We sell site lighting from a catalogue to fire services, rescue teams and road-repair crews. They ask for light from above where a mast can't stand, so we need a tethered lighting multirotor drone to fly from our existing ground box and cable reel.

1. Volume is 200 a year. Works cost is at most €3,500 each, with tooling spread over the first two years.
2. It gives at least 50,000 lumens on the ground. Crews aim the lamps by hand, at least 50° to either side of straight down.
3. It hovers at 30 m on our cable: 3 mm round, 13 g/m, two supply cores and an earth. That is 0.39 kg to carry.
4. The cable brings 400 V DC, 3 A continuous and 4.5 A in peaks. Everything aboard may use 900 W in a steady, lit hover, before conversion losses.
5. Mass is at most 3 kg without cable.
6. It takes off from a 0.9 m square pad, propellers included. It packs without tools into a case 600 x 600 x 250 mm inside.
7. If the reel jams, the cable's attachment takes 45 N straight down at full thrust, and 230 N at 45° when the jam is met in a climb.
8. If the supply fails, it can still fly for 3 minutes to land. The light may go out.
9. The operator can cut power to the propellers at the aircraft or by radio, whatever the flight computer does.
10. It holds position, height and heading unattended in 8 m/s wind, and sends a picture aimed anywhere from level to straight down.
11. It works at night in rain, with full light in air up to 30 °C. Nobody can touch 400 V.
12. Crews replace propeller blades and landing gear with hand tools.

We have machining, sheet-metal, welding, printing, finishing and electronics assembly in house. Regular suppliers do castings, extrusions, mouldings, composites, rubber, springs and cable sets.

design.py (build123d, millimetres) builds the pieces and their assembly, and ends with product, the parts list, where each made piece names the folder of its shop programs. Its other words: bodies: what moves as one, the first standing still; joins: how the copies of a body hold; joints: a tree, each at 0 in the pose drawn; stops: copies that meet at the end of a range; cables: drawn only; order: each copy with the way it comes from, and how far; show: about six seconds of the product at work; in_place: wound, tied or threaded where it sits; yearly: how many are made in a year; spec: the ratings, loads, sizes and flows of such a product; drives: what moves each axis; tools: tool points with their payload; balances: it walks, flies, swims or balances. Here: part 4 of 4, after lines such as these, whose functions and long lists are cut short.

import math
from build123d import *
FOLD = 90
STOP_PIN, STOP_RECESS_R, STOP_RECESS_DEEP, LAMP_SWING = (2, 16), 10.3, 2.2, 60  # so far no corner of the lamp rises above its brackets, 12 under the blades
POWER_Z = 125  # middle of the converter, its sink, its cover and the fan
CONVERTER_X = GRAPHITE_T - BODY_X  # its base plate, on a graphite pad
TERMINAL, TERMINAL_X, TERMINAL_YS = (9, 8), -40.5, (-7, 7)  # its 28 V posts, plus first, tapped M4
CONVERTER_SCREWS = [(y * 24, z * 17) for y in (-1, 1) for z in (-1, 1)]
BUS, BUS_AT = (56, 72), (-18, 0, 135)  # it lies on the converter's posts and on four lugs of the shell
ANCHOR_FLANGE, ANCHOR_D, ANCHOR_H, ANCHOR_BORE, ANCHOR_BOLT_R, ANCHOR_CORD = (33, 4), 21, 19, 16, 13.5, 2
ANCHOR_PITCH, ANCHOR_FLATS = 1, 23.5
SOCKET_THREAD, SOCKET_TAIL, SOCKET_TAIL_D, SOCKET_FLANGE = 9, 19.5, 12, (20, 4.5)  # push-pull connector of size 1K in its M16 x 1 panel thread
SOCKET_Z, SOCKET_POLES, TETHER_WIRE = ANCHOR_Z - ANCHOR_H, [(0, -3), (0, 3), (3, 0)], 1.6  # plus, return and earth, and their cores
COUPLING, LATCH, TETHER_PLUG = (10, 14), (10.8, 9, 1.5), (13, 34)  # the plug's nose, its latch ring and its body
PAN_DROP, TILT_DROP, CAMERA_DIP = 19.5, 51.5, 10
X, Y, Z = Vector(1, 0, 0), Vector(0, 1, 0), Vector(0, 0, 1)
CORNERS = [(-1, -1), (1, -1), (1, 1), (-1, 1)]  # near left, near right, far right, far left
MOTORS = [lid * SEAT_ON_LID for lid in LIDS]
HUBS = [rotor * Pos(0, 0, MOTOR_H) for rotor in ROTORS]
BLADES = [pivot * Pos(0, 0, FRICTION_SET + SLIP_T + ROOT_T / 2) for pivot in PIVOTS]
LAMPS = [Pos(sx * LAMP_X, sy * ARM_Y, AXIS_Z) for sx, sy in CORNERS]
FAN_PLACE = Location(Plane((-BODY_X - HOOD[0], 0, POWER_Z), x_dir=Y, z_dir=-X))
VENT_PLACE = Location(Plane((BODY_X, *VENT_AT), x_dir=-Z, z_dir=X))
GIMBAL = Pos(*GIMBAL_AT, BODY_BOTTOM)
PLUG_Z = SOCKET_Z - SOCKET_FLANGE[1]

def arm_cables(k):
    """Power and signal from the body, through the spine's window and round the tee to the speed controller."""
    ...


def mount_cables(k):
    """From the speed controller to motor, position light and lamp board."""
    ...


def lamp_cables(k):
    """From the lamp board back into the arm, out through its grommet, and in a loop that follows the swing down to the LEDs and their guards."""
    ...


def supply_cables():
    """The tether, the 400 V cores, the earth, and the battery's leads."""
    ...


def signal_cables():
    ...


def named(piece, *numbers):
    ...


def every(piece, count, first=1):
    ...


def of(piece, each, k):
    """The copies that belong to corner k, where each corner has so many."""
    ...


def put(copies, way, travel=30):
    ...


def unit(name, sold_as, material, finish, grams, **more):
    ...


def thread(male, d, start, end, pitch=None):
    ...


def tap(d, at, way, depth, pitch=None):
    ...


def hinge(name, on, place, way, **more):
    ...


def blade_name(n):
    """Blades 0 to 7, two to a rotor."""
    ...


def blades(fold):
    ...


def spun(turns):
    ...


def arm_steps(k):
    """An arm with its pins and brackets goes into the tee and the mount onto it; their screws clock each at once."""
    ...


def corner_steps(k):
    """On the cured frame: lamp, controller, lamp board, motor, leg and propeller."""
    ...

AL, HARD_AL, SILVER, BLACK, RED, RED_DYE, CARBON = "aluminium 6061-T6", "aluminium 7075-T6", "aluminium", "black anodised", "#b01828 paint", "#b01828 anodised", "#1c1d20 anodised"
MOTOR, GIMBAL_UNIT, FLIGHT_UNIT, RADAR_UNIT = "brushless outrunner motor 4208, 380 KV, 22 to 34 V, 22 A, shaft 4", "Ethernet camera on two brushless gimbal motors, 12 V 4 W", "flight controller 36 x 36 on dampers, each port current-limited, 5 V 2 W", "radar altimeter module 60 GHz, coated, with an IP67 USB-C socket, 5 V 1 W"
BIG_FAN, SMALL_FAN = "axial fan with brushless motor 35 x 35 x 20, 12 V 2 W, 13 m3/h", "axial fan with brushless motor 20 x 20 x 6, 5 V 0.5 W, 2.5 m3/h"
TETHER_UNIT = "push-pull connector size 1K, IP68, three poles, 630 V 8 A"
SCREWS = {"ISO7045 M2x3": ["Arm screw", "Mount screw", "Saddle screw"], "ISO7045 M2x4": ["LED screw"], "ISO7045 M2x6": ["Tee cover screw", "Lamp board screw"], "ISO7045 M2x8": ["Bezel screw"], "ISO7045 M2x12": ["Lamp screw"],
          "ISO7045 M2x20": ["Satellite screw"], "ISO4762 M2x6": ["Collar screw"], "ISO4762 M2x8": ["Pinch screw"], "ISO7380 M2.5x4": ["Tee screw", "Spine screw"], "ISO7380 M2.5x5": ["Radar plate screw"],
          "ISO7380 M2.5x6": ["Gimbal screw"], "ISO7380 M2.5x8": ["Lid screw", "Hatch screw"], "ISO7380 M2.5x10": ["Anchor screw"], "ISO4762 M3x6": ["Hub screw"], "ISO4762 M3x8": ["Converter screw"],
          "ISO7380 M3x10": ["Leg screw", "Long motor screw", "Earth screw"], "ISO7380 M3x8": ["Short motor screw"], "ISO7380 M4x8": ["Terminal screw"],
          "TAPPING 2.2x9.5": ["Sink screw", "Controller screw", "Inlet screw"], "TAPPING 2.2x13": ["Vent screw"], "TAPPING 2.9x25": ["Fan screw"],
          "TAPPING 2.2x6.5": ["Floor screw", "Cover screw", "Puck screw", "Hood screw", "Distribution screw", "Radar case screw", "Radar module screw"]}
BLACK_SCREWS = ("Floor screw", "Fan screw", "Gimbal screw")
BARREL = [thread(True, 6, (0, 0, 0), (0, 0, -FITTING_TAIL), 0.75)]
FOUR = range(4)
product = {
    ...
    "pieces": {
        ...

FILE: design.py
        **unit("Converter", "potted isolated DC-DC converter module 400 V to 28 V, 1500 W, with current monitor and thermal shutdown", "aluminium, potted", "dark grey paint", 135,
               threads=[*(tap(3, (0, y, z), X, 7) for y, z in CONVERTER_SCREWS), *(tap(4, (TERMINAL_X - CONVERTER_X, y, BUS_AT[2] - POWER_Z), -Z, TERMINAL[1]) for y in TERMINAL_YS)]),
        **unit("Converter plug", "shrouded latching plug, three poles at 3 mm, 600 V 5 A", "nylon and brass", "black plastic", 1),
        **unit("Converter fan frame", BIG_FAN, "pbt", "black plastic", 15), **unit("Converter fan rotor", BIG_FAN, "pbt", "black plastic", 9),
        **unit("Vent fan frame", SMALL_FAN, "pbt", "black plastic", 2), **unit("Vent fan rotor", SMALL_FAN, "pbt", "black plastic", 1),
        **unit("Radio antenna", "stub antenna 2.4 GHz, panel mount", "brass and plastic", "black plastic", 3, threads=BARREL),
        **unit("Receiver antenna", "stub antenna 915 MHz, panel mount", "brass and plastic", "black plastic", 3, threads=BARREL),
        **unit("Arming button", "sealed miniature push button, latching, 48 V 0.1 A", "brass and plastic", "black plastic", 3, threads=BARREL), "Panel nut": {"bought": "ISO4035 M6x0.75"},
        **unit("Rescue battery", "lithium polymer pack 6S 22.2 V 1100 mAh 75 C, with protection, balancer and thermistor", "lithium polymer", "#2d4f8a plastic", 180),
        **unit("Power plug", "XT30 plug and socket, 30 A", "nylon and brass", "yellow plastic", 2), **unit("Battery plug", "XT60I plug and socket, 60 A, with a signal pin", "nylon and brass", "yellow plastic", 7),
        **unit("Flight controller", FLIGHT_UNIT, "circuit board", "#202830 plastic", 14), **unit("Controller damper", FLIGHT_UNIT, "silicone", "blue rubber", 0.1),
        **unit("Data radio", "telemetry and video radio module 2.4 GHz, with Ethernet, 5 V 2 W", "circuit board", "nickel", 10), **unit("Receiver", "control receiver module 915 MHz, with a normally closed kill contact, 5 V 0.3 W", "circuit board", "nickel", 3),
        **unit("Tether socket", f"{TETHER_UNIT}, panel socket", "brass, nickel plated", "nickel", 18, threads=[thread(True, ANCHOR_BORE, (0, 0, 0), (0, 0, SOCKET_THREAD), ANCHOR_PITCH)]),
        **unit("Tether plug", f"{TETHER_UNIT}, plug with a collet for 2.6 to 3.2 mm cable", "brass and plastic", "black plastic", 20),
        **unit("Gimbal plate", GIMBAL_UNIT, "aluminium", BLACK, 7), **unit("Gimbal damper", GIMBAL_UNIT, "silicone", "white rubber", 0.4),
        **unit("Gimbal base", GIMBAL_UNIT, "plastic", "black plastic", 24), **unit("Gimbal yoke", GIMBAL_UNIT, "aluminium", "black plastic", 28), **unit("Gimbal camera", GIMBAL_UNIT, "plastic", "#26282c plastic", 34),
        **unit("Radar module", RADAR_UNIT, "circuit board", "green plastic", 12), **unit("Radar socket", RADAR_UNIT, "brass", "gold", 0.6),
        **{name: {"bought": size, "finish": "blackened steel" if name in BLACK_SCREWS else "stainless steel"} for size, names in SCREWS.items() for name in names},
    },
    "bodies": {
        "frame": ["Spine tube-1"],
        **{f"rotor {k + 1}": [*(f"{piece}-{k + 1}" for piece in ("Motor bell", "Motor magnets", "Motor clip", "Hub", "Hub cap")), *of("Hub screw", 2, k), *of("Pivot screw", 2, k),
                              *of("Blade washer", 2, k), *of("Blade washer", 2, k + 4), *of("Friction ring", 2, k)] for k in FOUR},
        **{f"blade {n + 1}": [blade_name(n)] for n in range(8)},
        **{f"lamp {k + 1}": [copy for piece, each in (("Lamp sink", 1), ("Lamp grommet", 1), ("Lamp cut-out", 1), ("Lamp thermistor", 1), ("Lamp gasket", 1), ("Lamp lens", 1), ("Lamp bezel", 1),
                                                      ("Lamp bracket", 2), ("Pinch screw", 2), ("LED", 2), ("LED pad", 2), ("LED screw", 4), ("Bezel screw", 2), ("Lamp screw", 4))
                             for copy in of(piece, each, k)] for k in FOUR},
        "camera pan": ["Gimbal yoke-1"], "camera tilt": ["Gimbal camera-1"], "converter fan": ["Converter fan rotor-1"], "vent fan": ["Vent fan rotor-1"],
    },
    "joins": [
        *[[copy, "Spine tube-1", "glue"] for copy in [*every("Tee", 2), *every("Spine collar", 2), "Tether saddle-1"]],  # wicking retaining compound, run in once the radial screws have clocked the frame; it lets go at 150 C, for a repair
        *[join for k in FOUR for join in ([f"Arm tube-{k + 1}", f"Tee-{k // 2 + 1}", "glue"], [f"Arm tube-{k + 1}", f"Motor mount-{k + 1}", "glue"], *([pin, f"Arm tube-{k + 1}", "glue"] for pin in of("Stop pin", 2, k)),
                                          [f"Thermal pad-{k + 1}", f"Motor mount-{k + 1}", "glue"], [f"Speed controller-{k + 1}", f"Thermal pad-{k + 1}", "glue"], [f"Position light-{k + 1}", f"Mount lid-{k + 1}", "glue"])],
        *[[f"{grommet}-{k + 1}", f"{wall}-{k + 1}", "snap"] for grommet, wall in (("Lamp grommet", "Lamp sink"), ("Arm grommet", "Arm tube")) for k in FOUR], ["Radar grommet-1", "Radar plate-1", "snap"],
        *[[copy, "Spine tube-1", "snap"] for copy in every("Spine grommet", 2)], ["Fan grommet-1", "Converter hood-1", "snap"], ["Fan grommet-2", "Body shell-1", "snap"],
        ["Cover grommet-1", "Top cover-1", "snap"], ["Converter plug-1", "Converter-1", "snap"], ["Tether plug-1", "Tether socket-1", "snap"],
        *[[copy, host, "press"] for copy, host in zip(every("Brass insert", 4), ["Body shell-1"] * 2 + ["Body floor-1"] * 2)], *[[copy, "Body shell-1", "press"] for copy in every("Collar limiter", 6)],
        ["Socket potting-1", "Tether anchor-1", "glue"], ["Radar socket-1", "Radar case-1", "glue"],  # the second is neutral silicone, which seals the socket in its hole
        ["Brake resistor-1", "Distribution board-1", "glue"],  # its leads are soldered, and silicone carries its weight
        *[[f"{guard}-{k + 1}", f"Lamp sink-{k + 1}", "glue"] for guard in ("Lamp cut-out", "Lamp thermistor") for k in FOUR],  # heat-conducting cement, good to 200 C
        ["Battery pad-1", "Battery hatch-1", "glue"], ["Battery pad-2", "Body shell-1", "glue"], ["Air filter-1", "Body floor-1", "glue"],
        ["Data radio-1", "Body shell-1", "glue"], ["Receiver-1", "Body shell-1", "glue"],  # double-sided tape, which peels off for a change
        *[[copy, "Distribution board-1", "solder"] for copy in every("Power plug", 4)],  # only the socket is soldered; its plug pulls out
    ],
    "joints": [
        *[hinge(f"rotor {k + 1}", "frame", MOTORS[k], Z) for k in FOUR],
        *[hinge(f"blade {n + 1}", f"rotor {n // 2 + 1}", BLADES[n], Z, range=[-FOLD, FOLD], holds_by=[f"Blade washer-{n + 1}", blade_name(n)]) for n in range(8)],
        *[hinge(f"lamp {k + 1}", "frame", LAMPS[k], X, range=[-LAMP_SWING, LAMP_SWING], holds_by=[f"Lamp bracket-{2 * k + 1}", f"Arm tube-{k + 1}"]) for k in FOUR],
        hinge("camera pan", "frame", GIMBAL * Pos(0, 0, -PAN_DROP), Z, range=[-135, 135]),
        hinge("camera tilt", "camera pan", GIMBAL * Pos(0, 0, -TILT_DROP), -Y, range=[-25 - CAMERA_DIP, 90 - CAMERA_DIP]),
        hinge("converter fan", "frame", FAN_PLACE, Z), hinge("vent fan", "frame", VENT_PLACE, Z),
    ],
    "stops": [*[{"joint": f"blade {n + 1}", "at": end * FOLD, "between": [blade_name(n), f"Hub-{n // 2 + 1}"]} for n in range(8) for end in (-1, 1)],
              *[{"joint": f"lamp {k + 1}", "at": end * LAMP_SWING, "between": [f"Lamp bracket-{2 * k + 2}", f"Stop pin-{2 * k + 2}"]} for k in FOUR for end in (-1, 1)]],
    "drives": [  # 380 rpm/V gives 0.025 N m/A: 12 A rated, 20 A peak. A rotor hovers at 4,700 rpm, 7.8 N and 0.135 N m; at 7,000 rpm it gives 17.5 N for 0.3 N m
        *[{"joint": f"rotor {k + 1}", "by": [f"Motor core-{k + 1}", f"Motor magnets-{k + 1}"], "rated": 0.3, "peak": 0.5, "speed": 42000} for k in FOUR],
        {"joint": "camera pan", "by": ["Gimbal base-1", "Gimbal yoke-1"], "rated": 0.02, "peak": 0.04, "speed": 120},
        {"joint": "camera tilt", "by": ["Gimbal yoke-1", "Gimbal camera-1"], "rated": 0.02, "peak": 0.04, "speed": 120},
        {"joint": "converter fan", "by": ["Converter fan frame-1", "Converter fan rotor-1"], "rated": 0.0008, "peak": 0.0015, "speed": 54000},
        {"joint": "vent fan", "by": ["Vent fan frame-1", "Vent fan rotor-1"], "rated": 0.0001, "peak": 0.0002, "speed": 72000},
    ],
    "tools": [{"on": "Tether anchor-1", "at": [0, 0, SOCKET_Z], "payload_kg": 0.39}],  # 30 m of tether
    "balances": True,
    # Rails
    #   400 V, 2.3 A (4 A peak): tether, push-pull connector, coated inlet board under its cover (fuse, 440 V suppressor, filter, bleeder), latching plug, converter.
    #   The earth core goes to the anchor's own screw, and on through that plug to the converter's case.
    #   28 V, 32 A (54 A at most; near full thrust the controller dims the lamps), isolated: converter, two M4 posts, distribution board.
    #   Braking, 12 A: the speed controllers give back 360 W at most. Over 30.3 V a chopper on the distribution board, behind its own 7 A fuse, turns up to 600 W into heat in the brake resistor.
    #   Rescue battery, 15 A for three minutes and 43 A at full thrust: XT60 plug, 50 A fuse, a switch that the controller holds on in flight, an ideal diode.
    #   A charger on the board reads the pack's thermistor and fills it to 25.1 V at 0.25 A. Under 24.3 V, which is 0.9 Ah for a descent of 0.75, the controller doesn't take off.
    #   Each arm, 8 A in hover and 13 A at most: the stop loop's switch, XT30 plug, red and black lead, the speed controller's terminals.
    #   Motors, 2.9 A in hover and 9.3 A at full thrust each: 30 A speed controller, three phase leads, motor.
    #   Lamps, 4.9 A each, lit only over 26.2 V, which only the tether gives, and while the propellers' wash cools them: the speed controller's terminals, 8 A fuse and step-up driver on the mount's lamp board,
    #   latching plug, two LEDs in series at 36 V and 3.6 A. The sink runs 50 K above the air; the thermistor turns the current down from 85 C, and the cut-out opens the same two cores at 105 C.
    #   12 V, 1 A: distribution board to the converter's fan and to the gimbal, whose lead carries its commands too; its video goes to the data radio by Ethernet.
    #   5 V, 2 A: distribution board to the flight controller; from its current-limited ports, leads to satellite module, radar, data radio, receiver and vent fan.
    # Signals: one white lead to each mount has the speed controller's pulse, the position light's 5 V and the lamp board's dimming; the converter reports its current and temperature.
    # Stop: a red loop through the arming button and the receiver's kill contact holds the four arms' switches on. Either opens it and takes tether and battery off the drives, whatever the controller does. No brakes.
    "cables": [*supply_cables(), *signal_cables(), *(lead for k in FOUR for lead in arm_cables(k) + mount_cables(k) + lamp_cables(k))],
    "order": [
        # The bare frame, clocked by its screws in a flat jig, is bonded and cures before anything else goes on.
        {"put": ["Body shell-1"]},
        put("Battery pad-2", -Z, 50), put(every("Brass insert", 2), -Z), put(every("Collar limiter", 3), -Y), put(every("Collar limiter", 3, 4), Y),
        {"put": ["Spine collar-1"], "path": [[0, 30, 0], [0, 0, -40]]}, {"put": ["Spine collar-2"], "path": [[0, -30, 0], [0, 0, -40]]},
        put(every("Collar screw", 3), -Y), put(every("Collar screw", 3, 4), Y), put("Tether saddle-1", -Z, 40), put("Spine tube-1", Y, 280), put("Saddle screw-1", Z, 50),
        *[put(of("Spine screw", 2, k), way) for k, way in enumerate((X, -X, Z, -Z))],
        put("Tee-1", -Y), put("Tee-2", Y), put(every("Tee screw", 2), Z), put(every("Tee screw", 2, 3), -Z),
        *[step for k in FOUR for step in arm_steps(k)],
        # The body is fitted out while it is open above and below.
        {"put": every("Spine grommet", 2), "path": [[-15, 0, 0], [0, 0, -30]]},
        put(["Radio antenna-1", "Receiver antenna-1", "Arming button-1"], X), *[{"put": [copy], "path": [[-10, 0, 0], [0, 0, -50]]} for copy in named("Panel nut", 3, 2)],
        {"put": ["Panel nut-1"], "path": [[-6, 0, 0], [0, 0, 8], [-8, 0, 0], [0, 0, 40]]},
        {"group": "vent fan", "steps": [{"put": ["Vent fan frame-1", "Vent fan rotor-1"]}]}, put("@vent fan", X), put(every("Vent screw", 4), X), put("Fan grommet-2", X),
        {"group": "converter", "steps": [{"put": ["Converter sink-1"]}, put("Converter pad-1", X), put("Converter-1", X), put(every("Converter screw", 4), -X)]},
        put("Sink gasket-1", -X), put("@converter", -X), put(every("Sink screw", 4), -X),
        {"group": "bus", "steps": [{"put": ["Distribution board-1"]}, put(every("Power plug", 4), -Z), put("Brake resistor-1", -Z)]}, put("@bus", Z, 50),
        put(every("Terminal washer", 2), Z), put(every("Terminal screw", 2), Z), put(every("Distribution screw", 4), Z),
        {"group": "hood", "steps": [{"put": ["Converter hood-1"]}, put(["Converter fan frame-1", "Converter fan rotor-1"], -X), put(every("Fan screw", 4), -X), put("Fan grommet-1", -X)]}, put("@hood", -X, 40), put(every("Hood screw", 6), -X, 40),
        {"put": ["Data radio-1"], "path": [[0, 0, 6], [0, -4, 0], [0, 0, 30]]}, put("Receiver-1", Z, 40),
        {"put": ["Flight controller-1", *every("Controller damper", 4)], "path": [[0, 0, 8], [-4, 0, 0], [0, 0, 30]]}, put(every("Controller screw", 4), Z, 40),
        *[step for k in FOUR for step in corner_steps(k)],
        {"group": "radar plate", "steps": [{"put": ["Radar plate-1"]}, put("Radar grommet-1", -Z)]}, put("@radar plate", -Z), put(every("Radar plate screw", 2), -Z),
        {"group": "radar", "steps": [{"put": ["Radar case-1"]}, {"put": ["Radar module-1", "Radar socket-1"], "path": [[0, 2, 0], [0, 0, 20]]}, put(every("Radar module screw", 2), Z), put("Radar gasket-1", Z)]},
        put("@radar", -Z), put(every("Radar case screw", 4), Z),
        put("Tee cover-1", -Y), put(every("Tee cover screw", 4), -Y), put("Tee cover-2", Y), put(every("Tee cover screw", 4, 5), Y),
        # The arms' plugs and the converter's are pushed home from below; then the floor closes the body, and the anchor is screwed to the saddle.
        {"group": "floor", "steps": [
            {"put": ["Body floor-1"]}, put(every("Brass insert", 2, 3), -Z), put("Tether anchor-1", -Z), put("Tether socket-1", -Z), {"put": ["Socket potting-1"], "in_place": "poured"},
            put("Earth spacer-1", Z), put("Earth terminal-1", Z), put("Earth washer-1", Z), put("Earth screw-1", Z), put("Air filter-1", Z),
            put("Inlet board-1", Z), put("Inlet cover-1", Z), put(every("Inlet screw", 3), Z)]},
        put("Converter plug-1", -Z), put("@floor", -Z, 40), put(every("Anchor screw", 4), -Z), put(every("Floor screw", 4), -Y), put(every("Floor screw", 4, 5), Y),
        put(["Gimbal plate-1", *every("Gimbal damper", 4), "Gimbal base-1", "Gimbal yoke-1", "Gimbal camera-1"], -Z), put(every("Gimbal screw", 2), -Z),
        put("Rescue battery-1", -Z, 45), put("Battery plug-1", -Z),
        {"group": "hatch", "steps": [{"put": ["Battery hatch-1"]}, put("Battery pad-1", Z)]}, put("@hatch", -Z), put(every("Hatch screw", 2), -Z),
        {"group": "top", "steps": [{"put": ["Top cover-1"]}, put("Cover grommet-1", Z), put(every("Satellite spacer", 2), Z), put("Satellite module-1", Z), put(every("Satellite screw", 2), -Z),
                                   put("Puck gasket-1", Z, 40), put("Antenna puck-1", Z, 40), put(every("Puck screw", 3), -Z)]},
        put("Cover gasket-1", Z), put("@top", Z), put(every("Cover screw", 8), Z), put("Tether plug-1", -Z),
    ],
    "show": [
        {"move": {**{f"lamp {k + 1}": 30 * CORNERS[k][1] for k in FOUR}, **blades(80)}, "seconds": 1},
        {"move": {**spun(1), **blades(0)}, "seconds": 1, "steady": True},
        {"light": True, "seconds": 0.1},
        {"light": True, "move": {**spun(4), "camera pan": 90, "camera tilt": 60}, "seconds": 2, "steady": True},
        {"light": True, "move": {**spun(7), "camera pan": -60, "camera tilt": 20}, "seconds": 2, "steady": True},
    ],
    "spec": {"grams": 2500,
             "volts": 400, "watts": 900,
             "loads": [{"on": "Tether anchor-1", "newtons": 45, "way": [0, 0, -1], "at": [0, 0, SOCKET_Z]},  # full thrust against a jammed reel
                       {"on": "Tether anchor-1", "newtons": 230, "way": [1, 0, -1], "at": [0, 0, PLUG_Z - TETHER_PLUG[1]]},  # the same jam met in a climb of 2 m/s, with the tether 45 degrees aside
                       *[{"on": f"Hub-{k + 1}", "newtons": 17.5, "way": [0, 0, 1], "at": list(HUBS[k].position)} for k in FOUR]]},
}
